Subject: Incubator for cell culture, 2,000 a year

We supply university and hospital laboratories. They need a cabinet that keeps living cells in dishes at 37 °C, in air with 5 % CO2 and at least 90 % humidity. Infection ruins months of work, so it must also sterilise itself with dry heat at 180 °C, with its inner fittings in place.

We want at least 150 litres and four shelves. Each carries 7 kg of 90 mm dishes or flasks and must come halfway out without tipping. Staff want to look at the cultures without losing the atmosphere. Inner fittings come out without tools and are wiped with 70 % ethanol. A sensor cable with a 25 mm connector must reach the cultures.

Shut, it has 750 mm of width, 850 mm of depth and 1,000 mm of height. Empty, it may weigh 90 kg. Rooms differ, so our fitters must be able to rehang the outer door on the other side. People lean on open doors: allow 100 N at the free edge.

It runs from a 115 V outlet through a standard IEC C13 cord and may draw 10 A. CO2 arrives at 0.3 bar in hose of 4 mm bore and 6 mm outside. IEC 61010-2-010 applies. While it sterilises, no outside surface may pass 65 °C, and the door must stay locked, even if the power fails.

The factory cost should stay under 2,000 dollars, with no more than 150,000 dollars of tooling. The maker is a sheet-metal shop that builds laboratory cabinets. Only two of its people can weld thin stainless steel.

---

**One set of walls for 37 °C and 180 °C**

The gentle duty needs even warmth; the hot one needs power and materials that stand 180 °C. A water jacket gives even warmth, but 20 mm of water round the 1.5 m² of fixed walls adds 31 kg and would boil. I choose foil heaters taped to the chamber, an air gap and foam.

The culturing windings total 350 W: floor 50, top 50, back 30, door 70 and two sides of 75. Extra windings on floor, top, back and door add 530 W for sterilising. The foam, at about 0.045 W/mK, is 50 mm thick over 1.2 m² and 36 mm at back and door, 0.65 m². The loss at 180 °C is then roughly 0.045 × 155 × (1.2 / 0.05 + 0.65 / 0.036) = 290 W, so most of the 880 W is left for heating up. With the electronics the cabinet draws 920 W, or 8.0 A.

A thermal cut-out at 210 °C and a second temperature probe guard against a failed controller.

**Fitting the volume into the space**

The chamber is 490 wide, 523 deep and 665 high. Each side adds 0.8 mm of wall, 13 mm of air, 50 mm of foam and a 1 mm panel, which makes the body 620 wide.

The electronics could go on top, but they would sit over rising heat, and the fan shaft and tubes would still need a way through a wall. They go behind a partition, in a compartment 80 mm deep, with 36 mm of foam between it and the chamber. Lock, inlet and wiring lie in the base.

Base, front frame, side and top panels and door skin are DC01 steel, punched, bent and powder coated; the rear cover is galvanised. Stainless outside would resist scratches better, but the cost aim keeps it for the inside and the door's fittings. Panels screw on, so foam and wiring go in from open sides.

**A chamber that two welders can keep up with**

A box of five flat walls needs 4.4 m of weld, all in corners. Instead one 0.8 mm sheet of 304 wraps floor, back and ceiling with 20 mm corner radii, and two pressed sides close it. That leaves 3.4 m of butt seam, 23 mm in from the side walls, where it can be ground and electropolished.

Eight glass-filled PPS spacers, 6 mm thick, and their screws hold the chamber to frame and partition, so that little heat crosses. At 180 °C it grows about 1.4 mm in depth (523 × 17 × 10⁻⁶ × 160). The thin walls and the partition must spring by that much.

**Shelves that stay level half drawn**

Separate racks are more pieces to clean. I press eleven ribs into each side, at 51 mm pitch. The sheet stretches by about a fifth across them, which 304 stands. One press tool serves both sides.

The shelf's two side bends lie on rib flanks sloped at 30°, which centre it with 1 mm of play. Drawn 225 mm, its load is centred 12 mm in front of the ribs. The next rib, 1.5 mm above the shelf's edge, then holds the back down.

The shelf is 1 mm perforated sheet with 12 mm flanges at front and back. Under 70 N each flange sees 35 × 470 / 8 = 2,060 N mm, or 86 MPa. Half drawn, each side flange bears 18.5 N at 118 mm, or 91 MPa; 304 yields at 205.

**Moist air, gas and breathing**

An impeller at the back draws air through a guarded cover and drives it down a duct, over a pan with 2 L of water and up through the shelves. A UV lamp above the pan treats the water. A cool aluminium rod collects surplus moisture and drips into the pan. Duct and fan cover hang on pins by keyholes, so they lift off by hand. The lamp's shade reaches too far forward to hang steady, and welded in it could only be wiped in place. One knurled nut holds it, which is undone by hand, and the shade's sides, 4 mm from the lamp's grommet, keep it from turning far.

The CO2 sensor stays outside the heat; the impeller's outflow drives a sample to it through a tube. A normally closed valve admits the gas.

The access port has a 30 mm bore and a silicone plug. Its rim at the back sheds heat at about 50 K/W. A steel tube led up to it would pass heat at 25 K/W and bring it to 25 + 155 × 50 / (25 + 50) = 128 °C. So the steel ends 4 mm behind the plug, and a silicone tube leads on to the rim. Its 12 mm of free length have 0.012 / (0.25 × 214 × 10⁻⁶) = 224 K/W, which leaves 25 + 155 × 50 / (224 + 50) = 53 °C.

Cooling from 180 °C to 37 °C draws in 165 × (1 − 310/453) = 52 L of air, so the plug has a 2 mm breather hole. Shut tight, the chamber would cool to 0.32 bar below the room's pressure. A PTFE tube of 4 mm bore therefore also leads from the chamber into the port's recess, away from the electronics, and stays open whatever plug is fitted.

**Two doors**

To show the cultures without spilling the atmosphere, a toughened pane of 516 × 692 × 5 closes on a silicone lip, which it folds by 1.5 mm. A quarter-turn latch holds it.

The insulated outer door weighs about 13 kg. With 100 N at its edge, the top hinge takes (130 × 316 + 100 × 637) / 693 = 151 N. The 3 mm stainless leaf then sees 41 MPa at its screws. Pushed back against its stop at 180°, the door levers on its rail, 73 mm from the pin. That pulls the top hinge with 100 × 637 / 73 / 2 + 130 × 316 / 693, or about 500 N, and the leaf sees 136 MPa over its whole height. But the eye joins only half of it, which alone would see 272 MPa, above yield. How far the other half helps has to be worked out, or the leaf thickened. The leaf's tail levers the screws with 500 × 29.5 / 9.5 = 1,550 N, which even one M5 thread holds at 1,550 / (π × 5 × 5 / 2) = 39 MPa, half of what DC01 stands in shear. The frame's flange is 1.5 mm and the door skin 1 mm, too thin for M5 threads under this load, so 5 mm tapped plates are welded behind both. The door's plates also bridge the slanted seam at each corner.

For rehanging, these plates, the pull rails and the cable holes are on both sides, and the lock is in the middle. One hinge leaf serves door and cabinet, and one door plate serves all four corners.

**Locked when hot**

A lock that needs power to hold would release in a power cut. Here a spring lifts the bolt into the door's strike and the coil holds it back in normal use. A key draws the bolt through a cable.

**What earns a tool**

At 2,000 a year, press tools go only to three shapes that bending cannot give: chamber side, water pan and door liner. Other sheet pieces use general punching, laser and bending tools.

The outer door's seal is extruded silicone, mitred round magnet strips, which avoids a mould of 600 × 800. The chamber's mouth gasket is moulded as an endless ring, because a joint there would trap dirt. Latch, spacers and port bush are moulded in PPS for the heat. The screen's bezel, on the cool face, is ABS. Foam plies are die cut.

Heaters, glass, motor, sensor, valve, lock, screen and power supply are bought.

**Order of assembly**

Base and frame are welded and coated, then fitted with feet, lock, inlet and tied leads. Deck and front foam follow. The chamber goes in from behind with its heaters on, then partition, electronics, panels and inner fittings. The glass door is hung next and the outer door after it. The rear and switch covers close the cabinet.

**Check against the brief**

- Space: met. 680 × 770 × 905 over rails, hinges, cable loop, bezel and wall hooks, within 750 × 850 × 1,000.
- Mass: estimated at 80 kg empty; to be weighed.
- Volume: met, about 165 L after the ribs, against 150.
- Shelves: four fit, the sheet carries 7 kg and the ribs stop it tipping; the ribs themselves are to be load tested. The floor is flat for dishes.
- 37 °C, 5 % CO2 and 90 % humidity: to be tested.
- View without losing the atmosphere: met by the pane; the seal is to be tested.
- Sterilising at 180 °C: materials chosen for it, so that the inner fittings stay in; cycle and chamber springing to be tested.
- Outside below 65 °C: missed inside the port. The steel tube's end, at about 170 °C, lies 30 mm in from the rim at the back, where a finger reaches it. A silicone cap must close the port there while the chamber sterilises, and let the plug's breather blow past it; its shape and how warm it gets have to be worked out. Elsewhere estimated at 55 °C at door and frame and 53 °C at the port's rim; to be tested. That is in a room at 25 °C. At 40 °C, up to which IEC 61010-1 asks for safety, they would be about 67 and 66 °C, a miss, so door, frame and port need more insulation. Hot air leaves by the two breathers while the chamber heats, and may warm the rim and the recess further.
- Locked in a power cut: missed. The spring keeps the door locked, at the price that cultures are then reachable only with the key. It opens a hot chamber too, so a heat-driven catch must block its cable until the chamber has cooled. How the catch takes up the chamber's heat, at what temperature it lets go and how it stops the cable have to be worked out.
- 115 V and 10 A: met, 8.0 A. Gas hose: met by a barb for 4 mm bore; the flow at 0.3 bar is to be tested. C13 cord: met with an angled plug, since the covered bay is 55 mm deep, too little for a straight plug and the bend of its cord; the angled cord comes with each cabinet.
- Fittings out without tools: met for shelves, pan, duct, covers, impeller and the lamp's shade. Ethanol: met, it doesn't attack their 304 steel.
- 25 mm connector: met, it passes the 30 mm port. Three slit plugs, not in the model yet, are to come with each cabinet to close the port round the cable. They are port plugs with the hole punched out to 4, 6 or 8 mm and a cut from there to the edge. The cable fills that hole, and the chamber then breathes through the PTFE tube. The seal round the cable is to be tested.
- Rehanging: the outer door fits on either side. On the right the same leaves would put its hinge eyes below the cabinet's, and its weight on the pins' heads and clips, not on the washers. Four leaves, the same blank curled the other way, must therefore come with the cabinet, to put the door's eyes on top; they are still to be drawn. The glass door stays hinged on the left, which is awkward when the outer door hangs on the right.
- 100 N on the door: the threads hold by the sum, the leaves are not yet shown to at the 180° stop. The cabinet stays on its feet: door and push make 130 × 0.34 + 100 × 0.66 = 110 N m, its own 657 N at about 0.3 m make 197. The welds, and the thin side panel that the rail presses on at the 180° stop, are to be tested.
- IEC 61010-2-010: to be tested.
- Factory cost and tooling: not costed; both must be priced before release. Bent panels, few press tools, shared pieces and the extruded seal serve them.
- Two welders: served by the short seams; the weld time is to be tested.

Weak spots: closing the latch peaks at an estimated 0.49 N m, and a harder lip or more friction raises it. The top shelf's back edge covers 9 of the fan cover's 61 holes. The large panels' cut edges must be brushed by hand.

The model that follows still lacks five changes:

- Needed before release: key catch, port cap, slit plugs, hinge leaves for the right, and more insulation at door, frame and port.

design.py (build123d, millimetres) builds the pieces and their assembly, and ends with product, the parts list, where each made piece names the folder of its shop programs. Its other words: bodies: what moves as one, the first standing still; joins: how the copies of a body hold; joints: a tree, each at 0 in the pose drawn; stops: copies that meet at the end of a range; followers: pushed along until they touch; cables: drawn only; order: each copy with the way it comes from, and how far; show: about six seconds of the product at work; bends: pressed aside as the other moves; carries: the load of its use; yearly: how many are made in a year; spec: the ratings, loads, sizes and flows of such a product; harnesses: wires and cables with their ends, holds and runs, cut to length; fills: oil, gas, sand, potting or vacuum in a vessel, not drawn. Part 1 of 3:

FILE: design.py
"""CO2 cell culture incubator, 165 L, with dry-heat sterilising."""
from math import asin, cos, degrees, hypot, radians, sin, tan

from build123d import *


# Cabinet. Heights count from the floor, depths from the front frame's face.
WIDTH, DEPTH, HEIGHT, UNDERSIDE = 620, 651, 905, 25
SHEET, FRAME_T, BASE_T, THIN, PLATE = 1, 1.5, 2, 0.8, 2
SIDE, REAR = WIDTH / 2, DEPTH - SHEET
INNER = SIDE - SHEET
FLANGE, REAR_FLANGE = 25, 22
COLLAR_H = {3: 1.0, 4: 1.1, 5: 1.3}
ROOT_R = 1.25  # inside corners of bezel and port bush, half their wall
DECK_Z, DECK_Y, DECK_L, PARTITION_Y = 105, 299, 590, 570
DECK_EDGE = DECK_Y + DECK_L / 2
FEET = [(x, y) for y in (20, 600) for x in (-295, 295)]
FOOT_HOLE, BRACKET_W, BRACKET_T = 12.5, 20, 3  # the hole centres a DIN 929 M10 weld nut
HINGE_Z, HINGE_H, HINGE_PITCH, HINGE_REACH = (136, 829), 60, 40, 20
EYE_R, PIN_D, CLIP_D, CLIP_GROOVE, THRUST = 3, 5.8, 4, 0.75, 1.6
LEAF_T, TAPPED_T = 3, 5
HINGE_X, HINGE_Y = -SIDE - EYE_R - LEAF_T, -7
HINGE_SCREWS = [(HINGE_Y + HINGE_REACH, z + s * HINGE_PITCH / 2) for z in HINGE_Z for s in (-1, 1)]
EDGE_SCREWS, TOP_SCREW = [(HINGE_Y + HINGE_REACH, z) for z in (sum(HINGE_Z) / 2, 890)], (DEPTH / 2, 890)
CABLE_HOLE, CABLE_HOLE_D = (54, 51), 26
COVER_Y, COVER_L, COVER_H = 320, 456, 79
COVER_SCREWS = [(COVER_Y + s * 210, 60) for s in (-1, 1)]
BAY_X, BAY_Z, BAY_L, BAY_H = 255, 65, 350, 52
SLOT_X, SLOT_W, SLOT_L = BAY_X + 24, 40, BAY_L - 30
SWITCH_Y, INLET_Y, BARBS, BAY_CLIP = 190, 340, [(260, BAY_Z), (300, BAY_Z)], (428, BAY_Z)
DECK_SCREWS = [(x, y) for y in (60, 320) for x in (-295, 295)]
PARTITION_SCREWS = [(x, PARTITION_Y + 12) for x, y in DECK_SCREWS[:2]]
BOLT_Y, BOLT_W, BOLT_D, BOLT_STROKE, STRIKE_T = 16, 10, 12, 10, 3  # the lock is in the middle, as the door hangs on either side
LOCK_SCREWS, KEY = [(s * 32, 30) for s in (-1, 1)], (235, 44)
DOOR_SWITCH, PLUNGER_STROKE = (150, 75), 5
BASE_EARTHS, REAR_EARTHS, DOOR_EARTH, LINER_EARTH = [(180, 450), (-50, 480)], [(0, 140), (-205, 280)], (140, -46), (150, 109)

# Rear cover
VENT_L, VENT_W, VENT_PITCH = 40, 5, 14
VENT_ROWS = [(0, 108, 28), *[(12, 240 + 60 * k, 12) for k in range(3)], (217, 757, 4)]
RECESS, RECESS_W, RECESS_H = (-185, 762), 120, 194
RECESS_SCREW = RECESS_H / 2 + 14
RECESS_SCREWS = [(RECESS[0], RECESS[1] + s * RECESS_SCREW) for s in (-1, 1)]
RECESS_WALL = RECESS[0] + RECESS_W / 2
BLANK, BLANK_SCREWS = (40, 45), [(u, v) for u in (-22, 22) for v in (-22, 22)]
ALARM, ALARM_PITCH = (26, -35), 9
HOOK_X, HOOK_Z, HOOK_PITCH = 298, 835, 66
HOOK_SCREWS = [(x, HOOK_Z + s * HOOK_PITCH / 2) for x in (-HOOK_X, HOOK_X) for s in (-1, 1)]
REAR_SCREWS = [(-272, 47), (272, 47)]

# Chamber
ROOM_W, ROOM_D, ROOM_H, ROOM_R, FLOOR = 490, 523, 665, 20, 165
CEILING, ROOM_Z, SEAM = FLOOR + ROOM_H, FLOOR + ROOM_H / 2, ROOM_R + 3
MOUTH_GAP = 4  # thermal break between chamber and frame
LIP_SQUEEZE = 1.5  # the latched glass folds the mouth gasket's lip, of 50 Shore A, so far
RIBS, RIB_PITCH, RIB_Y, RIB_L, RIB_W, RIB_H, RIB_R, RIB_SLOPE = 11, 51, 250, 430, 39.5, 9, 4, 30
FIELD_L, FIELD_W, FIELD_H = 468, 590, 6.5  # the ribs stand on a raised field, which leaves a shelf 1 mm of side play
MOUNT_L, MOUNT_PITCH, MOUNT_DROP, MOUNT_LEG, SPACER_D, SPACER_T = 360, 300, 18, 27, 14, 6
MOUNT_SCREWS = [(s * MOUNT_PITCH / 2, z) for z in (FLOOR - THIN - MOUNT_DROP, CEILING + THIN + MOUNT_DROP) for s in (-1, 1)]
CHANNEL_X, CHANNEL_Z, CHANNEL_W, CHANNEL_Y = 184, 485, 28, PARTITION_Y - SHEET - SPACER_T
CHANNELS = [(s * CHANNEL_X, CHANNEL_Z) for s in (-1, 1)]
CHANNEL_SCREWS = [(x, z + s * MOUNT_PITCH / 2) for x, z in CHANNELS for s in (-1, 1)]
CHAMBER_EARTH = (ROOM_D + 13, CHANNEL_Z)
PORT, PORT_BORE, PORT_D, PORT_L = (-195, 780), 30, 32, 20
SLEEVE_D, SLEEVE_L, SLEEVE_LAP = 36, 34, 10  # silicone, as steel up to the port's rim would heat it
BREATHER, BREATHER_D, BREATHER_L = (-200, 730), 2, 60
FAN, GAS, OUTLET, ROD, LAMP, LEADS = (0, 735), (130, 550), (205, 700), (-105, 245), (0, 213), (-150, 260)
PROBES, CUT_OUT, SHAFT_HOLE = [(-95, 650), (-125, 610)], (-140, 468), 14
SENSOR, SAMPLE_PITCH, SAMPLE_L = (95, 650), 60, 71
SAMPLES = [(SENSOR[0], SENSOR[1] + s * SAMPLE_PITCH / 2) for s in (-1, 1)]
TUBES, TUBE_D, TUBE_WALL, TUBE_R, TUBE_HOLE, GROMMET_HOLE = [*PROBES, GAS, OUTLET, ROD, *SAMPLES, BREATHER], 6, 1, 18, 10, 20
GAS_LEGS, ROD_LEGS, GAS_Y = (88, 35), (125, 37), PARTITION_Y + 26
UNIONS = [(x, GAS_Y, z - GAS_LEGS[1] - 19) for x, z in (GAS, OUTLET)]
DUCT_W, DUCT_D, DUCT_Z, DUCT_H, FAN_COVER_H = 300, 50, 228, 432, 144
DUCT_Y, FAN_COVER_Z = ROOM_D - DUCT_D, DUCT_Z + DUCT_H + 0.5
HANGER_X, HANGER_Z, HANGER_D, NECK_D, HANGER_NECK, PIVOT_NECK, PIN_CONE = 162, (640, 785), 8, 5, 1.4, 3, 2
EYE_D, EYE_DROP, EYE_SLOT, UNHOOK = 13, 7.5, 6, 5.5
SHADE_STUD = (-18, LAMP[1] + 35)
HANGERS = [(x, z) for z in HANGER_Z for x in (-HANGER_X, HANGER_X)]
PIVOT_Y, PIVOT_Z, PAN_COVER_L, PAN_COVER_TILT = 487, 236, 375, 6
PAN_W, PAN_L, PAN_H, PAN_RIM = 297, 380, 34, 10
IMPELLER_Y, IMPELLER_R, BLADES, BLADE_H, HUB_D, HUB_L, SPIGOT_D, SHAFT_D, SHAFT_FLAT = 513, 55, 5, 32, 16, 12, 10, 6, 2.2
HUB_Y, SPIGOT_L = IMPELLER_Y - THIN - HUB_L, 2
SHAFT_L, SHAFT_THREAD = PARTITION_Y - HUB_Y - SPIGOT_L, 12
SHELF_W, SHELF_D, SHELF_H, SHELF_RIBS = 475, 450, 12, (-5, -2, 1, 4)
SHELF_HOLE, SHELF_PITCH, SHELF_GRID = 7, 24, (18, 16)
SHELF_R, SHELF_PLAY = 2 * SHEET, (ROOM_W - SHELF_W) / 2 - FIELD_H
SHELF_SEAT = RIB_W / 2 - (SHELF_PLAY + SHELF_R) * tan(radians(RIB_SLOPE)) + SHELF_R / cos(radians(RIB_SLOPE)) - SHELF_R  # its two bends lie on the ribs' flanks
SHELF_Y, SHELF_Z = DUCT_Y - SHELF_D / 2, [ROOM_Z + k * RIB_PITCH + SHELF_SEAT for k in SHELF_RIBS]
PAN_COVER_LIFT = round(PAN_COVER_TILT + degrees(asin((SHELF_Z[0] - PIVOT_Z - 12) / PAN_COVER_L)), 2)  # until it meets the lowest shelf

# Insulation: sawn slabs round the chamber, closed at both ends by die-cut plies
FOAM, PLY, FRONT_PLIES, BACK_PLIES, GASKET_FOOT, FOAM_W = 50, 12, 2, 3, 5, 580
FOAM_FRONT, FOAM_BACK, FOAM_LOW, FOAM_HIGH = GASKET_FOOT + FRONT_PLIES * PLY, PARTITION_Y - SHEET - BACK_PLIES * PLY, DECK_Z + SHEET, HEIGHT - SHEET
FOAM_Y, FOAM_L, FOAM_Z, FOAM_H = (FOAM_FRONT + FOAM_BACK) / 2, FOAM_BACK - FOAM_FRONT, (FOAM_LOW + FOAM_HIGH) / 2, FOAM_HIGH - FOAM_LOW

# Glass door
GLASS_W, GLASS_H, GLASS_T, GLASS_R, GLASS_Y, GLASS_HOLE = 516, 692, 5, 25, -6, 8
CLAMP_X, CLAMP_W, CLAMP_H, CLAMP_PITCH, CLAMP_T, PAD_T = 226, 30, 52, 34, 5, 1
CLAMPS = [(-CLAMP_X, ROOM_Z - 230), (-CLAMP_X, ROOM_Z + 230), (CLAMP_X, ROOM_Z)]
CLAMP_SCREWS = [(x, z + s * CLAMP_PITCH / 2) for x, z in CLAMPS for s in (-1, 1)]
LEAF_Y = GLASS_Y - GLASS_T - PAD_T
FORK_X, FORK_Y, FORK_PITCH = -270, LEAF_Y - PLATE - EYE_R, 24
FORK_SCREWS = [(FORK_X, z + s * FORK_PITCH / 2) for x, z in CLAMPS[:2] for s in (-1, 1)]
LATCH_Y, LATCH_H, LATCH_PARTING, SPRING_GAP = LEAF_Y - PLATE, 7, 4, 0.5
KEEPER_X, KEEPER_HOLES = 271, (-28, -42)
KEEPER_SCREWS = [(KEEPER_X, ROOM_Z + z) for z in KEEPER_HOLES]

# Outer door
DOOR_H, DOOR_FRONT, DOOR_BACK = 845, -79, -14
DOOR_BOTTOM, DOOR_Z, DOOR_LIP = HEIGHT - DOOR_H, HEIGHT - DOOR_H / 2, 36
DOOR_SCREWS = [(HINGE_Y - HINGE_REACH, z) for y, z in HINGE_SCREWS]
LINER_W, LINER_H, WELL_W, WELL_H, WELL_D = 617, 841, 572, 724, 24
LINER_SCREWS = [(x, z) for z in (DOOR_BOTTOM + 28, HEIGHT - 28) for x in (-260, -90, 90, 260)]
RAIL_LAP, RAIL_GRIP, RAIL_LEG, RAIL_R, RAIL_HOLE_Y, RAIL_HOLES = 52, 11, 2, 8, 12, (-326, 0, 326)
RAIL_SCREWS = [(DOOR_FRONT + RAIL_HOLE_Y, DOOR_Z + z) for z in RAIL_HOLES]
DOOR_SWING = 180 + round(degrees(asin((EYE_R + LEAF_T - RAIL_GRIP / 2) * 2 / (HINGE_Y - DOOR_FRONT))), 1)  # until the rail meets the side panel
SEAL_W, SEAL_ACROSS, SEAL_UP, SEAL_Z = 18, 598, 785, 501.5
STRIKE_SCREWS, DOOR_CABLE = [(s * 30, -28) for s in (-1, 1)], (0, -54)
CABLE_D, CORD_LOOP = 8, (11, 6)
CORD_CLIPS = [(s * x, -43) for s in (-1, 1) for x in (120, 100)]  # the right pair is for a reversed door
DOOR_FOAM_W, DOOR_FOAM_LOW, SCREEN_LEAD_X, HEATER_LEAD_X = 606, 118, 60, 100
BEZEL_W, BEZEL_H, BEZEL_D, BEZEL_R, BEZEL_Z, BEZEL_WALL = 220, 252, 25, 14, 704, 2.5
SCREEN_W, SCREEN_H, SCREEN_UP, SCREEN_FACE, SCREEN_SEAT = 153, 93, -8, 16, 8
SCREEN_GAP, USB_H = 0.7, 17
SCREEN_BOSSES = [(x, SCREEN_UP + y) for x in (-92, 92) for y in (-40, 40)]
BEZEL_BOSSES = [(x, y) for x in (-95, 95) for y in (-105, 70)]
BEZEL_SCREWS = [(x, BEZEL_Z + y) for x, y in BEZEL_BOSSES]

# Rear compartment: each unit's place on the partition, and its width, length and height
BOARD, BOARD_W, BOARD_H, BOARD_T, STANDOFF = (-90, 450), 220, 150, 1.6, 10
BOARD_HOLES = [(x, y) for x in (-105, 0, 105) for y in (-70, 70)]
BOARD_SCREWS = [(BOARD[0] - x, BOARD[1] + y) for x, y in BOARD_HOLES]
BOARD_Y = PARTITION_Y - SHEET + STANDOFF
VALVE, SUPPLY, EAR, EAR_T = (GAS[0], 350), (-250, 450), 7, 2
UNITS = {SENSOR: (50, 90, 34), SUPPLY: (52, 96, 33), FAN: (56, 56, 42), VALVE: (30, 40, 58), LAMP: (70, 50, 32)}
UNIT_SCREWS = [(x + s * (w / 2 + EAR), z) if (x, z) in (VALVE, LAMP) else (x, z + s * (l / 2 + EAR)) for (x, z), (w, l, h) in UNITS.items() for s in (-1, 1)]
RAISED_Y, RAISED_SCREWS = PARTITION_Y + SPACER_T, UNIT_SCREWS[:4]  # sensor and supply stand off the partition
REAR_TIES = [*[(x, z) for x in (62, 88) for z in (500, 300, 150)], (-62, 140), (-62, 270), (-150, 325), (-20, 640), (20, 580), (-60, 660),
             (GAS[0], 200), (OUTLET[0], 200), (OUTLET[0], 480)]
BASE_TIES = [(50, 520), (25, 370), (0, 220), (88, 520), (130, 130), (130, 420), (-80, 530), (140, 520), (185, 540)]
EARTHS = [*[("+Z", UNDERSIDE, place, BASE_T) for place in BASE_EARTHS], *[("+Y", PARTITION_Y - SHEET, place, SHEET) for place in REAR_EARTHS],
          ("+Z", DOOR_BOTTOM, DOOR_EARTH, SHEET), ("-Y", DOOR_BACK, LINER_EARTH, THIN), ("-X", FRAME_T - CHANNEL_X - CHANNEL_W / 2, CHAMBER_EARTH, FRAME_T)]

WAYS = {"+X": (1, 0, 0), "-X": (-1, 0, 0), "+Y": (0, 1, 0), "-Y": (0, -1, 0), "+Z": (0, 0, 1), "-Z": (0, 0, -1)}
ACROSS = {"+X": "+Y", "-X": "-Y", "+Y": "-X", "-Y": "+X", "+Z": "+X", "-Z": "+X"}
ON, UNDER = (Align.CENTER, Align.CENTER, Align.MIN), (Align.CENTER, Align.CENTER, Align.MAX)
CUT = Mode.SUBTRACT


def spot(way, level, place=(0, 0)):
    """A place on a face that looks that way; level is the face's own coordinate, place the other two."""
    origin = list(place)
    origin.insert("XYZ".index(way[1]), level)
    return Location(Plane(tuple(origin), WAYS[ACROSS[way]], WAYS[way]))


def spots(way, level, places):
    return [spot(way, level, place) for place in places]


def both(level, places):
    """The same places on the left and on the right."""
    return spots("-X", -level, places) + spots("+X", level, places)


def holes(where, d, depth=3):
    with Locations(*where):
        Cylinder(d / 2, depth, align=UNDER, mode=CUT)


def window(where, w, h, depth=3):
    with Locations(where):
        Box(w, h, depth, align=UNDER, mode=CUT)


def collars(where, d, t=SHEET):
    """Extruded and tapped holes."""
    with Locations(*where):
        Cylinder((d + t) / 2, t + COLLAR_H[d], align=UNDER)
    holes(where, d, t + COLLAR_H[d])


def bent(axis, points, t, start, end, r=None):
    """Bent sheet along an axis. The metal lies to the left of the points; r is the inside radius."""
    line = [Vector(*point) for point in points]
    normals = [(b - a).normalized().rotate(Axis.Z, 90) for a, b in zip(line, line[1:])]
    pairs = list(zip(normals[:1] + normals, normals + normals[-1:]))
    far = [point + (m + n) * (t / (1 + m.dot(n))) for point, (m, n) in zip(line, pairs)]
    with BuildPart() as sheet:
        with BuildSketch(spot({"X": "+X", "Y": "-Y", "Z": "+Z"}[axis], start)) as section:
            Polygon(*line, *far[::-1], align=None)
            for a, b, (m, n) in list(zip(line, far, pairs))[1:-1]:
                for corner, more in zip((a, b), (t, 0) if m.cross(n).Z > 0 else (0, t)):
                    fillet(section.vertices().sort_by_distance(corner)[0], (r or t) + more)
        extrude(amount=end - start, dir=WAYS["+" + axis])
    return sheet.part


def turned(*profile):
    with BuildPart() as part:
        with BuildSketch(Plane.XZ):
            Polygon(*profile, align=None)
        revolve(axis=Axis.Z)
    return part.part


def plate(w, h, t, r, places=(), d=4.5):
    with BuildPart() as part:
        with BuildSketch():
            RectangleRounded(w, h, r)
        extrude(amount=t)
        if places:
            holes(spots("+Z", t, places), d, t)
    return part.part


def dished(w, h, depth, corner, slope, r, skin=0):
    """A drawn form, rising from z = 0 with sloped walls; with skin, its face on the hollow side of the sheet."""
    less = skin * (1 - sin(radians(slope))) / cos(radians(slope))
    with BuildPart() as form:
        with BuildSketch(Plane.XY.offset(-skin)):
            RectangleRounded(w - 2 * less, h - 2 * less, corner - less)
        extrude(amount=depth)
        if slope:
            draft(form.faces().filter_by(Axis.Z, reverse=True), Plane.XY.offset(-skin), slope)
        fillet(form.edges().group_by(Axis.Z)[-1], r - skin)
    return form.part


def roots(part, z):
    """The edges at which forms leave the flat face at height z."""
    flat = part.faces().filter_by(Axis.Z).filter_by_position(Axis.Z, z - 0.01, z + 0.01)[0]
    return [edge for wire in flat.inner_wires() for edge in wire.edges()]


# Cabinet

def lock_openings():
    window(spot("-Y", 0, (0, DOOR_BOTTOM - STRIKE_T / 2)), 32, 7, FRAME_T + BASE_T)
    holes(spots("-Y", 0, [KEY, DOOR_SWITCH]), 16, FRAME_T + BASE_T)


def make_base():
    lip = INNER - REAR_FLANGE
    with BuildPart() as base:
        add(bent("Y", [(-lip, DECK_Z), (-INNER, DECK_Z), (-INNER, UNDERSIDE), (INNER, UNDERSIDE), (INNER, DECK_Z), (lip, DECK_Z)], BASE_T, 6, REAR - 5))
        add(bent("X", [(FRAME_T, 95), (FRAME_T, UNDERSIDE), (FLANGE, UNDERSIDE)], BASE_T, 4.5 - INNER, INNER - 4.5))
        add(bent("X", [(FLANGE, UNDERSIDE), (REAR, UNDERSIDE), (REAR, 62)], BASE_T, -lip, lip))
        lock_openings()
        holes(spots("-Z", UNDERSIDE, FEET), FOOT_HOLE)
        holes(spots("-Z", UNDERSIDE, BASE_EARTHS), 4)
        holes(both(INNER, [CABLE_HOLE]), CABLE_HOLE_D)
        window(spot("+X", INNER, (COVER_Y, BAY_Z)), BAY_L, BAY_H)
        window(spot("-Z", UNDERSIDE, (SLOT_X, COVER_Y)), SLOT_W, SLOT_L)  # mains cord and gas tube leave downward
        collars(spots("+Z", DECK_Z, DECK_SCREWS + PARTITION_SCREWS) + both(INNER, COVER_SCREWS) + spots("+Z", UNDERSIDE + BASE_T, LOCK_SCREWS), 4, BASE_T)
        collars(spots("+Y", REAR, REAR_SCREWS), 5, BASE_T)
    return base.part


def make_foot_bracket():
    """Leads the weight of frame and doors from the base's front lip into a foot."""
    lip = FRAME_T + BASE_T - FEET[0][1]
    with BuildPart() as bracket:
        add(bent("X", [(lip, 30), (lip, 0), (16, 0)], BRACKET_T, -BRACKET_W / 2, BRACKET_W / 2))
        Hole(FOOT_HOLE / 2)
    return bracket.part


def make_switch_bay():
    half, out = BAY_L / 2 + 3, INNER - BASE_T - BAY_X
    with BuildPart() as bay:
        add(bent("Z", [(out, -half - 18), (out, -half), (0, -half), (0, half), (out, half), (out, half + 18)], SHEET, -35, 35))
        window(spot("+X", 0, (SWITCH_Y - COVER_Y, 0)), 12.8, 19.1)
        window(spot("+X", 0, (INLET_Y - COVER_Y, 0)), 31.2, 27.2)  # IEC 60320 C14 with fuse drawer
        holes(spots("+X", 0, [(y - COVER_Y, 0) for y, z in BARBS]), 10.5)
        collars([spot("+X", 0, (BAY_CLIP[0] - COVER_Y, 0))], 4)
    return bay.part


def make_front_frame():
    top = HEIGHT - SHEET
    with BuildPart() as frame:
        add(bent("X", [(FLANGE, top), (0, top), (0, UNDERSIDE)], FRAME_T, 4 - INNER, INNER - 4))
        add(bent("Z", [(-INNER, FLANGE), (-INNER, 0), (INNER, 0), (INNER, FLANGE)], FRAME_T, DECK_Z + 2, top - 4))
        with BuildSketch(Plane.XZ):
            with Locations((0, (UNDERSIDE + DECK_Z) / 2)):
                Rectangle(2 * INNER, DECK_Z - UNDERSIDE)
        extrude(amount=-FRAME_T)
        with BuildSketch(spot("-Y", 0, (0, ROOM_Z))):
            RectangleRounded(ROOM_W + 2 * MOUTH_GAP, ROOM_H + 2 * MOUTH_GAP, ROOM_R + MOUTH_GAP)
        extrude(amount=-FRAME_T, mode=CUT)
        lock_openings()
        holes(spots("-Y", 0, [KEY, DOOR_SWITCH]), 17)
        holes(spots("-Y", 0, MOUNT_SCREWS), 4.5)
        collars(spots("-Y", 0, FORK_SCREWS + KEEPER_SCREWS), 4, FRAME_T)
        collars(both(INNER, EDGE_SCREWS), 5, FRAME_T)
        holes(both(INNER, HINGE_SCREWS), 5.5)
    return frame.part


def side_panel(hand):
    """The rear flange is masked from paint, and earths the panel on the partition."""
    way = "+X" if hand > 0 else "-X"
    with BuildPart() as panel:
        add(bent("Z", [(0, 0), (0, REAR), (-hand * REAR_FLANGE, REAR)][::hand], SHEET, UNDERSIDE, HEIGHT))
        holes(spots(way, 0, HINGE_SCREWS + EDGE_SCREWS + [TOP_SCREW]) + spots("+Y", REAR, [(hand * (HOOK_X - SIDE), z) for x, z in HOOK_SCREWS[:2]]), 5.5)
        holes(spots(way, 0, COVER_SCREWS), 4.5)
        holes([spot(way, 0, CABLE_HOLE)], CABLE_HOLE_D + 1)
        if hand > 0:
            window(spot(way, 0, (COVER_Y, BAY_Z)), BAY_L, BAY_H)
    return panel.part


def make_left_panel():
    return side_panel(-1)


def make_right_panel():
    return side_panel(1)


def make_top_panel():
    with BuildPart() as top:
        add(bent("Y", [(INNER, -REAR_FLANGE), (INNER, 0), (-INNER, 0), (-INNER, -REAR_FLANGE)], SHEET, FLANGE + 2, REAR - 2.5))
        add(bent("X", [(REAR, -15), (REAR, 0), (0, 0)], SHEET, REAR_FLANGE + 3 - INNER, INNER - REAR_FLANGE - 3))
        with BuildSketch():
            Rectangle(2 * INNER, FLANGE, align=(Align.CENTER, Align.MIN))
            Rectangle(2 * INNER - 5, 2 * FLANGE, align=(Align.CENTER, Align.MIN))
        extrude(amount=-SHEET)
        collars(both(INNER, [(TOP_SCREW[0], TOP_SCREW[1] - HEIGHT)]), 5)
    return top.part


def make_switch_cover():
    return plate(COVER_L, COVER_H, SHEET, 2, [(y - COVER_Y, z - UNDERSIDE - COVER_H / 2) for y, z in COVER_SCREWS])


def make_deck():
    return plate(2 * INNER - 6, DECK_L, SHEET, 2, [(x, y - DECK_Y) for x, y in DECK_SCREWS + PARTITION_SCREWS])


def make_partition():
    wing, lip, deep, low, top = INNER - 2, INNER - 24, REAR - SHEET - PARTITION_Y, DECK_Z + SHEET, HEIGHT - SHEET
    with BuildPart() as wall:
        add(bent("Z", [(-lip, deep), (-wing, deep), (-wing, -SHEET), (wing, -SHEET), (wing, deep), (lip, deep)], SHEET, low + 3, top - 3))
        add(bent("X", [(15, top), (-SHEET, top), (-SHEET, ROOM_Z)], SHEET, -lip, lip))
        add(bent("X", [(-SHEET, ROOM_Z), (-SHEET, low), (DECK_EDGE - PARTITION_Y, low)], SHEET, 3 - wing, wing - 3))
        holes(spots("-Z", low, [(x, y - PARTITION_Y) for x, y in PARTITION_SCREWS]) + spots("+Y", 0, CHANNEL_SCREWS), 4.5)
        for places, d in ((TUBES + [FAN], TUBE_HOLE), ([LAMP, LEADS], GROMMET_HOLE), ([PORT], 45), (BOARD_SCREWS, 4.2), (REAR_EARTHS, 4)):
            holes(spots("+Y", 0, places), d)
        collars(spots("+Y", 0, UNIT_SCREWS), 4)
        collars(spots("+Y", deep, HOOK_SCREWS), 5)
    return wall.part


def make_rear_cover():
    with BuildPart() as cover:
        with BuildSketch():
            with Locations((0, (UNDERSIDE + HEIGHT - SHEET) / 2)):
                Rectangle(2 * INNER, HEIGHT - SHEET - UNDERSIDE)
            for x, z, count in VENT_ROWS:
                with Locations((x, z)), GridLocations(VENT_PITCH, 0, count, 1):
                    SlotOverall(VENT_L, VENT_W, rotation=90, mode=CUT)
            with Locations(*REAR_SCREWS):
                SlotOverall(14, 6, rotation=90, mode=CUT)
        extrude(amount=SHEET)
        with BuildSketch(Pos(*RECESS)) as opening:
            Rectangle(RECESS_W, RECESS_H)
            chamfer(opening.vertices(), 11)
        extrude(amount=SHEET, mode=CUT)
        holes(spots("+Z", SHEET, HOOK_SCREWS), 5.5)
        holes(spots("+Z", SHEET, RECESS_SCREWS), 4.5)
    return cover.part


def make_port_wall():
    x, z, deep = RECESS_W / 2, RECESS_H / 2, REAR - PARTITION_Y
    with BuildPart() as wall:
        add(bent("Y", [(-x, z), (x, z), (x, 0.5 - z)], SHEET, 2.5, deep - 2.5))
        add(bent("X", [(0, z + 16), (0, z), (deep, z), (deep, z + 22)], SHEET, 14 - x, x - 14))
        add(bent("Z", [(x, 20), (x, 0), (x + 16, 0)], SHEET, 14 - z, z - 14))
        collars([spot("+Y", deep, (0, RECESS_SCREW))], 4)
    return wall.part


def make_terminal_wall():
    face = spot("-X", RECESS_W / 2, ALARM)
    with BuildPart() as wall:
        add(make_port_wall())
        window(spot("-X", RECESS_W / 2, BLANK), 30, 56)
        window(face, 8, 26)
        collars([spot("-X", RECESS_W / 2, BLANK) * Pos(*p) for p in BLANK_SCREWS] + [face * Pos(0, k * ALARM_PITCH) for k in (-2, 2)], 3)
    return wall.part


def make_blanking_plate():
    return plate(60, 84, SHEET, 3, BLANK_SCREWS, 3.4)


def make_wall_hook():
    with BuildPart() as hook:
        add(bent("X", [(-44, 0), (-20.5, 0), (-20.5, 13.5), (20.5, 13.5), (20.5, 0), (44, 0)], FRAME_T, -11, 11))
        fillet([e for e in hook.edges().filter_by(Axis.Z) if abs(e.center().Y) > 43], 3)
        holes(spots("+Z", FRAME_T, [(0, s * HOOK_PITCH / 2) for s in (-1, 1)]), 5.5)
    return hook.part


def make_slab_foam():
    with BuildPart() as foam:
        Box(FOAM_W, FOAM_L, FOAM, align=ON)
    return foam.part


def make_side_foam():
    with BuildPart() as foam:
        Box(FOAM_L, FOAM_H - 2 * FOAM, FOAM, align=ON)
    return foam.part


def make_front_foam():
    """A collar that hugs the chamber's mouth, and keeps the hot jacket air off the frame."""
    with BuildPart() as foam:
        with BuildSketch():
            with Locations((0, FOAM_Z - 1)):
                Rectangle(2 * INNER - 20, FOAM_H - 2)
            with Locations((0, ROOM_Z)):
                RectangleRounded(ROOM_W + 2 * THIN, ROOM_H + 2 * THIN, ROOM_R + THIN, mode=CUT)
                Rectangle(MOUNT_L, ROOM_H + 2 * (THIN + MOUNT_LEG), mode=CUT)
        extrude(amount=PLY)
    return foam.part


def make_back_foam():
    with BuildPart() as foam:
        with Locations((0, FOAM_Z)):
            Box(2 * INNER - 4, FOAM_H, PLY, align=ON)
        for places, d in ((TUBES + [FAN], 12), ([LAMP], 22), ([LEADS], 38), ([PORT], 42)):
            holes(spots("+Z", PLY, places), d, PLY)
        with Locations(*CHANNELS):
            Box(CHANNEL_W + 1, MOUNT_L + 1, PLY, align=ON, mode=CUT)
        window(Pos(-CHANNEL_X - 20, CHANNEL_Z - 25, PLY), 20, 70, PLY)  # room for the earth stud and its wire
    return foam.part


# Chamber

def side_form(skin, run_on=0):
    """The room beside one side wall, with the shelf ribs standing in it; with skin, the wall as well."""
    with BuildPart() as form:
        with Locations((-run_on, 0, -skin)):
            Box(ROOM_D + skin + run_on, ROOM_H + 2 * skin, SEAM + skin + run_on, align=(Align.MIN, Align.CENTER, Align.MIN))
        fillet(form.edges() - form.faces().sort_by(Axis.X)[0].edges() - form.faces().sort_by(Axis.Z)[-1].edges(), ROOM_R + skin)
        add(Pos(RIB_Y, 0) * dished(FIELD_L, FIELD_W, FIELD_H, 30, 50, 4, skin), mode=CUT)
        fillet(roots(form, -skin), 4 + skin)
        rib = dished(RIB_L, RIB_W, RIB_H, 12, RIB_SLOPE, RIB_R, skin)  # a shelf lies on one rib, and the next keeps it from tipping
        with Locations((RIB_Y, 0, FIELD_H)), GridLocations(0, RIB_PITCH, 1, RIBS):
            add(rib, mode=CUT)
        fillet(roots(form, FIELD_H - skin), 3 * THIN + skin)
    return form.part


def make_chamber_side():
    with BuildPart() as side:
        add(side_form(THIN))
        add(side_form(0), mode=CUT)
    return side.part


def make_chamber_wrap():
    half = ROOM_W / 2 - SEAM
    with BuildPart() as wrap:
        add(bent("X", [(0, CEILING), (ROOM_D, CEILING), (ROOM_D, FLOOR), (0, FLOOR)], THIN, -half, half, ROOM_R))
        for places, d in ((TUBES, TUBE_HOLE), ([FAN], SHAFT_HOLE), ([LAMP], GROMMET_HOLE), ([PORT], PORT_D + 0.2)):
            holes(spots("-Y", ROOM_D, places), d)
    return wrap.part


def make_front_angle():
    with BuildPart() as angle:
        add(bent("X", [(FLANGE, 0), (0, 0), (0, -MOUNT_LEG)], FRAME_T, -MOUNT_L / 2, MOUNT_L / 2))
        collars(spots("-Y", 0, [(s * MOUNT_PITCH / 2, -MOUNT_DROP) for s in (-1, 1)]), 4, FRAME_T)
    return angle.part


def make_rear_channel():
    half, deep = CHANNEL_W / 2, CHANNEL_Y - ROOM_D - THIN
    with BuildPart() as channel:
        add(bent("Z", [(half, 0), (-half, 0), (-half, -deep), (half, -deep)], FRAME_T, -MOUNT_L / 2, MOUNT_L / 2))
        collars(spots("+Y", 0, [(0, s * MOUNT_PITCH / 2) for s in (-1, 1)]), 4, FRAME_T)
        holes([spot("-X", -half, (CHAMBER_EARTH[0] - CHANNEL_Y, 0))], 4)
    return channel.part


def make_spacer():
    return turned((2.2, 0), (SPACER_D / 2, 0), (SPACER_D / 2 - 0.1, SPACER_T), (2.3, SPACER_T))


def make_lamp_cover():
    """Shades the UV lamp toward all but the water, and guards it while the duct is out."""
    half, low, high, up = 16, -10, 12.7, SHADE_STUD[1] - LAMP[1]
    with BuildPart() as cover:
        add(bent("Y", [(-half, low), (-half, high), (half, high), (half, low)], THIN, -84, -2.5))
        with Locations(*[(s * (half + THIN / 2), -5, low) for s in (-1, 1)]):  # the sides lean on the wall, and keep it level
            Box(THIN, 10, 16, align=ON)
        add(bent("X", [(-20, high), (0, high), (0, up - 10)], THIN, 2 - half, half - 2))
        add(spot("-Y", 0, (0, up - 5)) * plate(58, 26, THIN, 3))
        holes([spot("-Y", -THIN, (SHADE_STUD[0], up))], 6)  # clear of the stud's flange
    return cover.part


def make_shaft_seal():
    """The lip sits on a thin cone, and follows a shaft that is up to 1.5 mm off the wall's hole."""
    seat, lip = SHAFT_HOLE / 2 + 0.25, SHAFT_D / 2 - 0.1
    return turned((5, -2.8), (seat - 0.5, -2.8), (seat + 0.6, -THIN), (seat, -THIN), (seat, 0), (9.5, 0), (9.5, 1.2), (6, 1.2),
                  (lip + 1, 6.9), (lip + 1, 7.5), (lip, 7.5), (lip, 6.9), (5, 1.2))


def tube(d, bore, length):
    with BuildPart() as part:
        Cylinder(d / 2, length, align=ON)
        Hole(bore / 2)
    return part.part


def make_port_tube():
    return tube(PORT_D, PORT_BORE, PORT_L)


def make_sample_tube():
    return tube(TUBE_D, TUBE_D - 2 * TUBE_WALL, SAMPLE_L)


def elbow(legs, wall=0):
    with BuildPart() as part:
        with BuildLine():
            FilletPolyline((0, 0, -legs[0]), (0, 0, 0), (0, -legs[1], 0), radius=TUBE_R)
        with BuildSketch(Plane.XY.offset(-legs[0])):
            Circle(TUBE_D / 2)
            if wall:
                Circle(TUBE_D / 2 - wall, mode=CUT)
        sweep()
    return part.part


def make_gas_tube():
    """One injects the gas; the other faces the impeller's outflow, which drives a sample through the sensor."""
    return elbow(GAS_LEGS, TUBE_WALL)


def make_dew_rod():
    return elbow(ROD_LEGS)


def make_port_bush():
    bore = SLEEVE_D / 2 - 0.15  # grips the silicone sleeve
    with BuildPart() as bush:
        add(turned((bore + 0.14, -15), (20, -15), (20.5, 0), (31, 0), (31, 2.5), (bore, 2.5), (bore, 0)))
        fillet(bush.edges().group_by(Axis.Z)[-1], 1)
        fillet(roots(bush, 0), ROOT_R)
        with Locations((0, 0, 0.5)):
            Box(43, 5, 3, align=ON, mode=CUT)
    return bush.part


def make_port_plug():
    """The hole in its floor lets the chamber breathe as it heats, cools and takes gas."""
    r, hole = PORT_BORE / 2 + 0.3, BREATHER_D / 2
    return turned((hole, -16), (r - 1.5, -16), (r, -13), (r, 0), (17, 0), (17, 8), (20, 8), (20, 11), (r - 2.5, 11), (r - 2.5, -13), (hole, -13))


def make_mouth_gasket():
    """Its groove grips the chamber's edge, the inner leg is a sill, and the foot is squeezed a fifth between chamber and frame."""
    sill = [(-2, 1.5), (-2, -5), (-0.4, -9), (0.5, -9), (-0.2, -6), (-0.2, 0)]
    foot = [(THIN - 0.2, 0), (THIN - 0.2, -GASKET_FOOT), (MOUTH_GAP - 1, -GASKET_FOOT), (MOUTH_GAP + 1.2, -FRAME_T - 0.5), (MOUTH_GAP + 0.6, -FRAME_T), (MOUTH_GAP + 0.6, 0)]
    tip = LIP_SQUEEZE - GLASS_Y
    section = [*sill, *foot, (10, 0), (10, 1.5), (3.5, 1.5), (8.9, tip - 0.6), (8.3, tip), (2, 2)]
    with BuildPart() as gasket:
        with BuildSketch(mode=Mode.PRIVATE) as mouth:
            RectangleRounded(ROOM_W, ROOM_H, ROOM_R)
        with BuildSketch(spot("-Y", ROOM_R - ROOM_H / 2, (ROOM_W / 2, 0))):
            Polygon(*section, align=None)
        sweep(path=mouth.wire())
    return gasket.part


def button_pin(length):
    r, neck = HANGER_D / 2, NECK_D / 2
    return turned((0, 0), (neck, 0), (neck, length), (r, length + PIN_CONE), (r, length + PIN_CONE + 1), (0, length + PIN_CONE + 1))


def make_hanger_pin():
    return button_pin(HANGER_NECK)


def make_pivot_pin():
    return button_pin(PIVOT_NECK)


def duct_channel(height, hanger):
    half, deep, edge = DUCT_W / 2, DUCT_D - THIN, HANGER_X + 10
    with BuildPart() as duct:
        add(bent("Z", [(-edge, deep), (-half, deep), (-half, 0), (half, 0), (half, deep), (edge, deep)], THIN, 0, height))
        with BuildSketch(*spots("-Y", deep, [(s * HANGER_X, hanger) for s in (-1, 1)])):  # keyholes
            with Locations(Pos(0, -EYE_DROP) * Rot(0, 0, 90)):
                Circle(EYE_D / 2)
            with Locations((0, (NECK_D / 2 - EYE_DROP) / 2)):
                SlotOverall(NECK_D / 2 + EYE_DROP, EYE_SLOT, rotation=90)
        extrude(amount=-THIN, mode=CUT)
    return duct.part


def make_duct():
    with BuildPart() as duct:
        add(duct_channel(DUCT_H, HANGER_Z[0] - DUCT_Z))
        with Locations(*both(DUCT_W / 2, [(DUCT_D / 2, -19)])):  # cheeks that centre the pan under the duct
            Box(DUCT_D - 6, 38, THIN, align=UNDER)
    return duct.part


def make_fan_cover():
    inlet = [(FAN[0] + 9 * i, FAN[1] - FAN_COVER_Z + 9 * j) for i in range(-4, 5) for j in range(-4, 5) if hypot(i, j) < 4.3]
    with BuildPart() as cover:
        add(duct_channel(FAN_COVER_H - 2, HANGER_Z[1] - FAN_COVER_Z))
        add(bent("X", [(DUCT_D, FAN_COVER_H), (0, FAN_COVER_H), (0, FAN_COVER_H - 8)], THIN, 2 - DUCT_W / 2, DUCT_W / 2 - 2))
        holes(spots("-Y", 0, inlet), 6.5)
    return cover.part


def make_pan_cover():
    half, tilt = DUCT_W / 2 + 2, radians(PAN_COVER_TILT)
    foot = (FLOOR - PIVOT_Z + PAN_COVER_L * sin(tilt)) / cos(tilt)
    with BuildPart() as cover:
        add(bent("Y", [(half, -12), (half, 12), (-half, 12), (-half, -12)], THIN, 2 - PAN_COVER_L, -18))
        add(bent("X", [(-100, 12), (-PAN_COVER_L, 12), (-PAN_COVER_L, foot)], THIN, 2 - half, half - 2))
        with BuildSketch(Plane.YZ.offset(-half), Plane.YZ.offset(half - THIN)):  # ears that lift off the pivot pins, up and forward
            with Locations((-5, -1)):
                Rectangle(30, 19)
            SlotCenterPoint((8, -8), (0, 0), NECK_D + 0.3, mode=CUT)
        extrude(amount=THIN)
        with BuildSketch(spot("-Y", -PAN_COVER_L, (0, -14))):  # air outlets, below the pan's rim and wide enough for a finger
            with GridLocations(70, 0, 4, 1):
                SlotOverall(56, 16)
        extrude(amount=-THIN, mode=CUT)
    return cover.part


def drawn_form(w, h, well, skin):
    """All that lies under a sheet with one drawn well."""
    with BuildPart() as form:
        with Locations((0, 0, -20)):
            Box(w, h, 20 - skin, align=ON)
        add(well)
        fillet(roots(form, -skin), 4 + skin)
    return form.part


def pan_form(skin):
    return drawn_form(PAN_W + 120, PAN_L + 120, dished(PAN_W - 2 * PAN_RIM, PAN_L - 2 * PAN_RIM, PAN_H - THIN, 25, 10, 10, skin), skin)


def make_water_pan():
    with BuildPart() as pan:
        add(pan_form(0))
        add(pan_form(THIN), mode=CUT)
        with BuildSketch():
            RectangleRounded(PAN_W, PAN_L, 25 + PAN_RIM)
        extrude(amount=2 * PAN_H, both=True, mode=Mode.INTERSECT)
    return pan.part


def make_shelf():
    x, y = SHELF_W / 2, SHELF_D / 2
    with BuildPart() as shelf:
        add(bent("Y", [(-x, SHELF_H), (-x, 0), (x, 0), (x, SHELF_H)], SHEET, 2.5 - y, y - 2.5))
        add(bent("X", [(0, 0), (y, 0), (y, SHELF_H)], SHEET, 2.5 - x, x - 2.5))
        add(bent("X", [(SHEET - y, SHEET - SHELF_H), (SHEET - y, 0), (0, 0)], SHEET, 12 - x, x - 12))
        with Locations(*[(s * SHELF_PITCH / 4, s * SHELF_PITCH / 4) for s in (-1, 1)]), GridLocations(SHELF_PITCH, SHELF_PITCH, *SHELF_GRID):
            Cylinder(SHELF_HOLE / 2, 4 * SHEET, mode=CUT)
    return shelf.part


def make_impeller():
    with BuildPart() as impeller:
        with BuildSketch():
            Circle(26)
            Circle(SPIGOT_D / 2 + 0.05, mode=CUT)
            with PolarLocations(0, BLADES), Locations((30, -10)):
                Rectangle(30, 10)
        extrude(amount=THIN)
        blade = bent("X", [(-15, 0), (-2, 0), (-2, BLADE_H)], THIN, 32, IMPELLER_R)
        with PolarLocations(0, BLADES):
            add(blade)
    return impeller.part


def make_fan_hub():
    r, end = HUB_D / 2, HUB_L + SPIGOT_L
    with BuildPart() as hub:
        add(turned((0, 0), (r, 0), (r, HUB_L), (SPIGOT_D / 2, HUB_L), (SPIGOT_D / 2, end), (0, end)))
        with BuildSketch():  # slides onto the shaft's flat
            Circle(SHAFT_D / 2 + 0.01)
            split(bisect_by=Plane.YZ.offset(SHAFT_FLAT), keep=Keep.BOTTOM)
        extrude(amount=end, mode=CUT)
    return hub.part


# Glass door

def make_glass_door():
    return plate(GLASS_W, GLASS_H, GLASS_T, GLASS_R, [(x, z - ROOM_Z) for x, z in CLAMP_SCREWS], GLASS_HOLE)


def clamp(t, d):
    return plate(CLAMP_W, CLAMP_H, t, 3, [(0, s * CLAMP_PITCH / 2) for s in (-1, 1)], d)


def make_glass_pad():
    return clamp(PAD_T, 4.5)


def make_clamp_plate():
    return clamp(CLAMP_T, 4)


def make_latch_plate():
    with BuildPart() as part:
        add(clamp(PLATE, 4.5))
        Hole(CLIP_D / 2 + 0.05)
    return part.part


def knuckle(low, high, t):
    """A curl round the y axis, and the tab that leads to it."""
    with BuildPart() as curl:
        with Locations((5, (low + high) / 2, -EYE_R - t)):
            Box(10, high - low, t, align=ON)
        revolve(curl.faces().sort_by(Axis.X)[0], Axis.Y, 295)
    return curl.part


def make_glass_leaf():
    reach, half = -CLAMP_X - FORK_X, HINGE_H / 2 - PLATE - THRUST
    with BuildPart() as leaf:
        add(knuckle(-half, half, PLATE))
        extrude(leaf.faces().sort_by(Axis.X)[-1], reach + CLAMP_W / 2 - 10)
        fillet(leaf.edges().filter_by(Axis.Z).group_by(Axis.X)[-1], 3)
        holes(spots("-Z", -EYE_R - PLATE, [(reach, s * CLAMP_PITCH / 2) for s in (-1, 1)]), 4.5)
    return leaf.part


def make_hinge_fork():
    half, high = HINGE_H / 2, 8 - FORK_Y
    with BuildPart() as fork:
        add(bent("X", [(-half, high), (-half, 0), (half, 0), (half, high)], PLATE, -8, 8))
        fillet(fork.edges().filter_by(Axis.Y).group_by(Axis.Z)[-1], 6)
        holes([spot("+Y", half, (0, -FORK_Y))], 2 * EYE_R, HINGE_H)
        holes(spots("-Z", 0, [(0, s * FORK_PITCH / 2) for s in (-1, 1)]), 4.5)
    return fork.part


def clip_end(z):
    """A pin's end with the groove for a DIN 6799 clip."""
    r, groove = PIN_D / 2, CLIP_D / 2
    return (r, z), (groove, z), (groove, z + CLIP_GROOVE), (r, z + CLIP_GROOVE), (r, z + 2.5), (r - 0.5, z + 3), (0, z + 3)


def make_hinge_pin():
    return turned((0, -2), (4.5, -2), (4.5, 0), (PIN_D / 2, 0), *clip_end(HINGE_H + 0.3))


def make_latch_pin():
    return turned((0, -PLATE), (CLIP_D / 2, -PLATE), (CLIP_D / 2, 0), (PIN_D / 2, 0), *clip_end(LATCH_H + SPRING_GAP))

def make_latch():
    beside = degrees(asin(8 / CLAMP_PITCH))  # the lug runs a quarter turn between the two screw heads
    with BuildPart() as latch:
        with BuildSketch(Plane.XY.offset(LATCH_PARTING)):
            Circle(20)
            with Locations((26, 0)):
                RectangleRounded(52, 16, 4)
        extrude(amount=LATCH_H - LATCH_PARTING)
        with BuildSketch(Plane.YZ.offset(34)):  # lead-in ramp
            Polygon((-9, LATCH_H - 2), (0, LATCH_H), (-9, LATCH_H), align=None)
        extrude(amount=20, mode=CUT)
        with BuildSketch(Plane.XY.offset(LATCH_H)):  # grip
            with Locations((21, 0)):
                SlotOverall(24, 3.5)
            with Locations((-14, 0)):
                SlotOverall(10, 3.5)
        extrude(amount=14, taper=1.5)
        add(turned((0, 0), (6, 0), (6.2, LATCH_PARTING), (0, LATCH_PARTING)))
        with BuildSketch(Plane.XZ.rotated((0, 0, 90 + beside))):
            Polygon((15.2, 0.3), (17.8, 0.3), (18, LATCH_PARTING), (15, LATCH_PARTING), align=None)
        revolve(axis=Axis.Z, revolution_arc=90 - 2 * beside)
        Hole(PIN_D / 2 + 0.125)
    return latch.part


def make_keeper():
    lip = LATCH_H - LATCH_Y
    with BuildPart() as keeper:
        add(bent("X", [(-50, 0), (-12, 0), (-12, lip), (8, lip)], PLATE, -8, 8))
        fillet(keeper.edges().filter_by(Axis.Z).group_by(Axis.Y)[-1], 3)
        holes(spots("-Z", 0, [(0, y) for y in KEEPER_HOLES]), 4.5)
    return keeper.part


# Outer door

def make_door_skin():
    lip, low, high = DOOR_BACK - THIN, DOOR_BOTTOM, HEIGHT
    with BuildPart() as skin:
        add(bent("Z", [(-SIDE, DOOR_BACK), (-SIDE, DOOR_FRONT), (SIDE, DOOR_FRONT), (SIDE, DOOR_BACK)], SHEET, low + 2.5, high - 2.5))
        add(bent("X", [(lip - 2.5, high), (DOOR_FRONT, high), (DOOR_FRONT, low), (lip - 2.5, low)], SHEET, 2.5 - SIDE, SIDE - 2.5))
        for z, s in ((high, 1), (low, -1)):  # the ends fold over the corners and meet the sides in a slanted seam
            add(bent("X", [(lip, z - s * DOOR_LIP), (lip, z), (lip - 20, z)][::s], SHEET, 20 - SIDE, SIDE - 20))
            add(bent("Y", [(s * SIDE, z - s * 8), (s * SIDE, z), (-s * SIDE, z), (-s * SIDE, z - s * 8)], SHEET, -58, lip - 2.5))
            with BuildSketch(Plane.YZ):
                Polygon(*[(y, z - s * down) for y, down in ((-58.5, 2.2), (-58.5, 8.4), (DOOR_BACK, 43.7), (DOOR_BACK, 43), (-58, 8), (-58, 2.2))][::s], align=None)
            extrude(amount=WIDTH, both=True, mode=CUT)
        holes(spots("-Y", DOOR_FRONT, BEZEL_SCREWS), 3.4)
        holes([spot("-Y", DOOR_FRONT, (0, BEZEL_Z))], GROMMET_HOLE)
        holes([spot("-Z", low, DOOR_CABLE)], CABLE_HOLE_D)
        holes([spot("-Z", low, DOOR_EARTH)], 4)
        collars(both(SIDE, RAIL_SCREWS) + spots("+Y", lip, LINER_SCREWS) + spots("-Z", low, STRIKE_SCREWS + CORD_CLIPS), 4)
        holes(both(SIDE, DOOR_SCREWS), 5.5)
    return skin.part


def liner_form(skin):
    return drawn_form(LINER_W + 100, LINER_H + 100, Pos(0, ROOM_Z - DOOR_Z) * dished(WELL_W, WELL_H, WELL_D, 35, 25, 6, skin), skin)


def make_door_liner():
    with BuildPart() as liner:
        add(liner_form(0))
        add(liner_form(THIN), mode=CUT)
        Box(LINER_W, LINER_H, 4 * WELL_D, mode=Mode.INTERSECT)
        holes(spots("+Z", 0, [(x, z - DOOR_Z) for x, z in LINER_SCREWS]), 4.5)
        holes([Pos(LINER_EARTH[0], LINER_EARTH[1] - DOOR_Z)], 4)
    return liner.part


def door_ply():
    with Locations((0, DOOR_FOAM_LOW)):
        Box(DOOR_FOAM_W, FOAM_HIGH - 1 - DOOR_FOAM_LOW, PLY, align=(Align.CENTER, Align.MIN, Align.MIN))


def make_skin_foam():
    """The cool ply on the door skin, with a channel for the screen's lead."""
    with BuildPart() as foam:
        door_ply()
        with BuildSketch():
            Polygon((SCREEN_LEAD_X - 9, DOOR_FOAM_LOW), (SCREEN_LEAD_X + 9, DOOR_FOAM_LOW), (13, BEZEL_Z + 13), (-15, BEZEL_Z + 13), align=None)
        extrude(amount=PLY, mode=CUT)
        holes(spots("+Z", PLY, BEZEL_SCREWS), 12, PLY)
    return foam.part


def make_door_foam():
    with BuildPart() as foam:
        door_ply()
        window(Pos(HEATER_LEAD_X, DOOR_FOAM_LOW, PLY), 26, 224, PLY)
    return foam.part


def make_rim_foam():
    """Closes round the liner's well, and keeps the heater's air from the door's edges and seal."""
    with BuildPart() as foam:
        door_ply()
        add(Pos(0, ROOM_Z) * plate(WELL_W - 3, WELL_H - 3, PLY, 33.5), mode=CUT)
        window(Pos(HEATER_LEAD_X, DOOR_FOAM_LOW, PLY), 26, 60, PLY)
    return foam.part


def make_rail():
    with BuildPart() as rail:
        with BuildSketch() as section:
            Polygon((-RAIL_LAP, 0), (-RAIL_LAP, -3.5), (-38, -3.5), (-32, -2), (-31, -4), (4, -4), (RAIL_GRIP, -2.5), (RAIL_GRIP, 0),
                    (RAIL_LEG, 0), (RAIL_LEG, 20), (0, 20), (0, 0), align=None)
            fillet([v for v in section.vertices() if v.X in (-38, 4)], 20)
            fillet([v for v in section.vertices() if v.Y < 0 and v.X in (-RAIL_LAP, -32, -31, RAIL_GRIP)], 1)
        extrude(amount=DOOR_H / 2, both=True)
        with BuildSketch(Plane.XZ):
            with Locations((RAIL_GRIP - 50, 0)):
                RectangleRounded(100, DOOR_H, RAIL_R)
        extrude(amount=30, both=True, mode=Mode.INTERSECT)
        holes(spots("+X", RAIL_LEG, [(RAIL_HOLE_Y, z) for z in RAIL_HOLES]), 4.5)
    return rail.part


def door_seal(length, pocket=CUT):
    """A mitred length of bellows gasket, or the magnet strip that fills its pocket and draws it onto the frame."""
    half, high = SEAL_W / 2, -DOOR_BACK
    with BuildPart() as seal:
        with BuildSketch(Plane.XZ):
            Polygon((0, 0), (half, 0), (half, 2), (half - 3.5, 5.5), (half, 9), (half, high), (0, high), align=None)
            Polygon((0, 1.2), (half - 1.2, 1.2), (half - 1.2, 1.8), (half - 4.9, 5.5), (half - 1.6, 8.8), (0, 8.8), align=None, mode=CUT)
            mirror(about=Plane.YZ)
            with Locations((0, high - 2.5)):
                Rectangle(12, 3, mode=pocket)
        extrude(amount=length, both=True)
        with BuildSketch():
            Polygon((half, -length / 2 - half), (half, length / 2 + half), (-half, length / 2 - half), (-half, half - length / 2), align=None)
        extrude(amount=high, mode=Mode.INTERSECT)
    return seal.part


def make_upright_seal():
    return door_seal(SEAL_UP)


def make_cross_seal():
    return door_seal(SEAL_ACROSS)


def make_hinge_leaf():
    with BuildPart() as leaf:
        add(Pos(HINGE_REACH - 2, 0, -EYE_R - LEAF_T) * plate(23, HINGE_H, LEAF_T, 2, [(2, s * HINGE_PITCH / 2) for s in (-1, 1)], 5.5))
        add(knuckle(THRUST / 2, HINGE_H / 2, LEAF_T))
    return leaf.part


def hinge_backing(front, below, above, tapped):
    """A plate behind the sheet, measured from the middle between a leaf's two screws."""
    with BuildPart() as backing:
        add(Pos((9 - front) / 2, (above - below) / 2) * plate(front + 9, below + above, TAPPED_T, 2))
        if tapped:
            with GridLocations(0, HINGE_PITCH, 1, 2):
                Hole(2.5)
    return backing.part


def make_hinge_strip(tapped=True):
    return hinge_backing(9, 28, 28, tapped)


def make_lower_hinge_plate(tapped=True):
    """Turned over, it is the upper one."""
    with BuildPart() as backing:
        add(hinge_backing(DOOR_SCREWS[0][0] - DOOR_FRONT - 3, HINGE_Z[0] - DOOR_BOTTOM - 3, 32, tapped))
        with Locations((RAIL_SCREWS[0][0] - DOOR_SCREWS[0][0], RAIL_SCREWS[0][1] - HINGE_Z[0])):
            Hole(3.5)
    return backing.part


def make_strike():
    with BuildPart() as strike:
        add(plate(24, 60, STRIKE_T, 5))
        add(Pos(0, STRIKE_SCREWS[0][1]) * plate(76, 18, STRIKE_T, 5))
        holes(spots("-Z", 0, STRIKE_SCREWS), 4.5)
        window(spot("-Z", 0, (0, BOLT_Y)), BOLT_W + 4, BOLT_D + 2)
    return strike.part
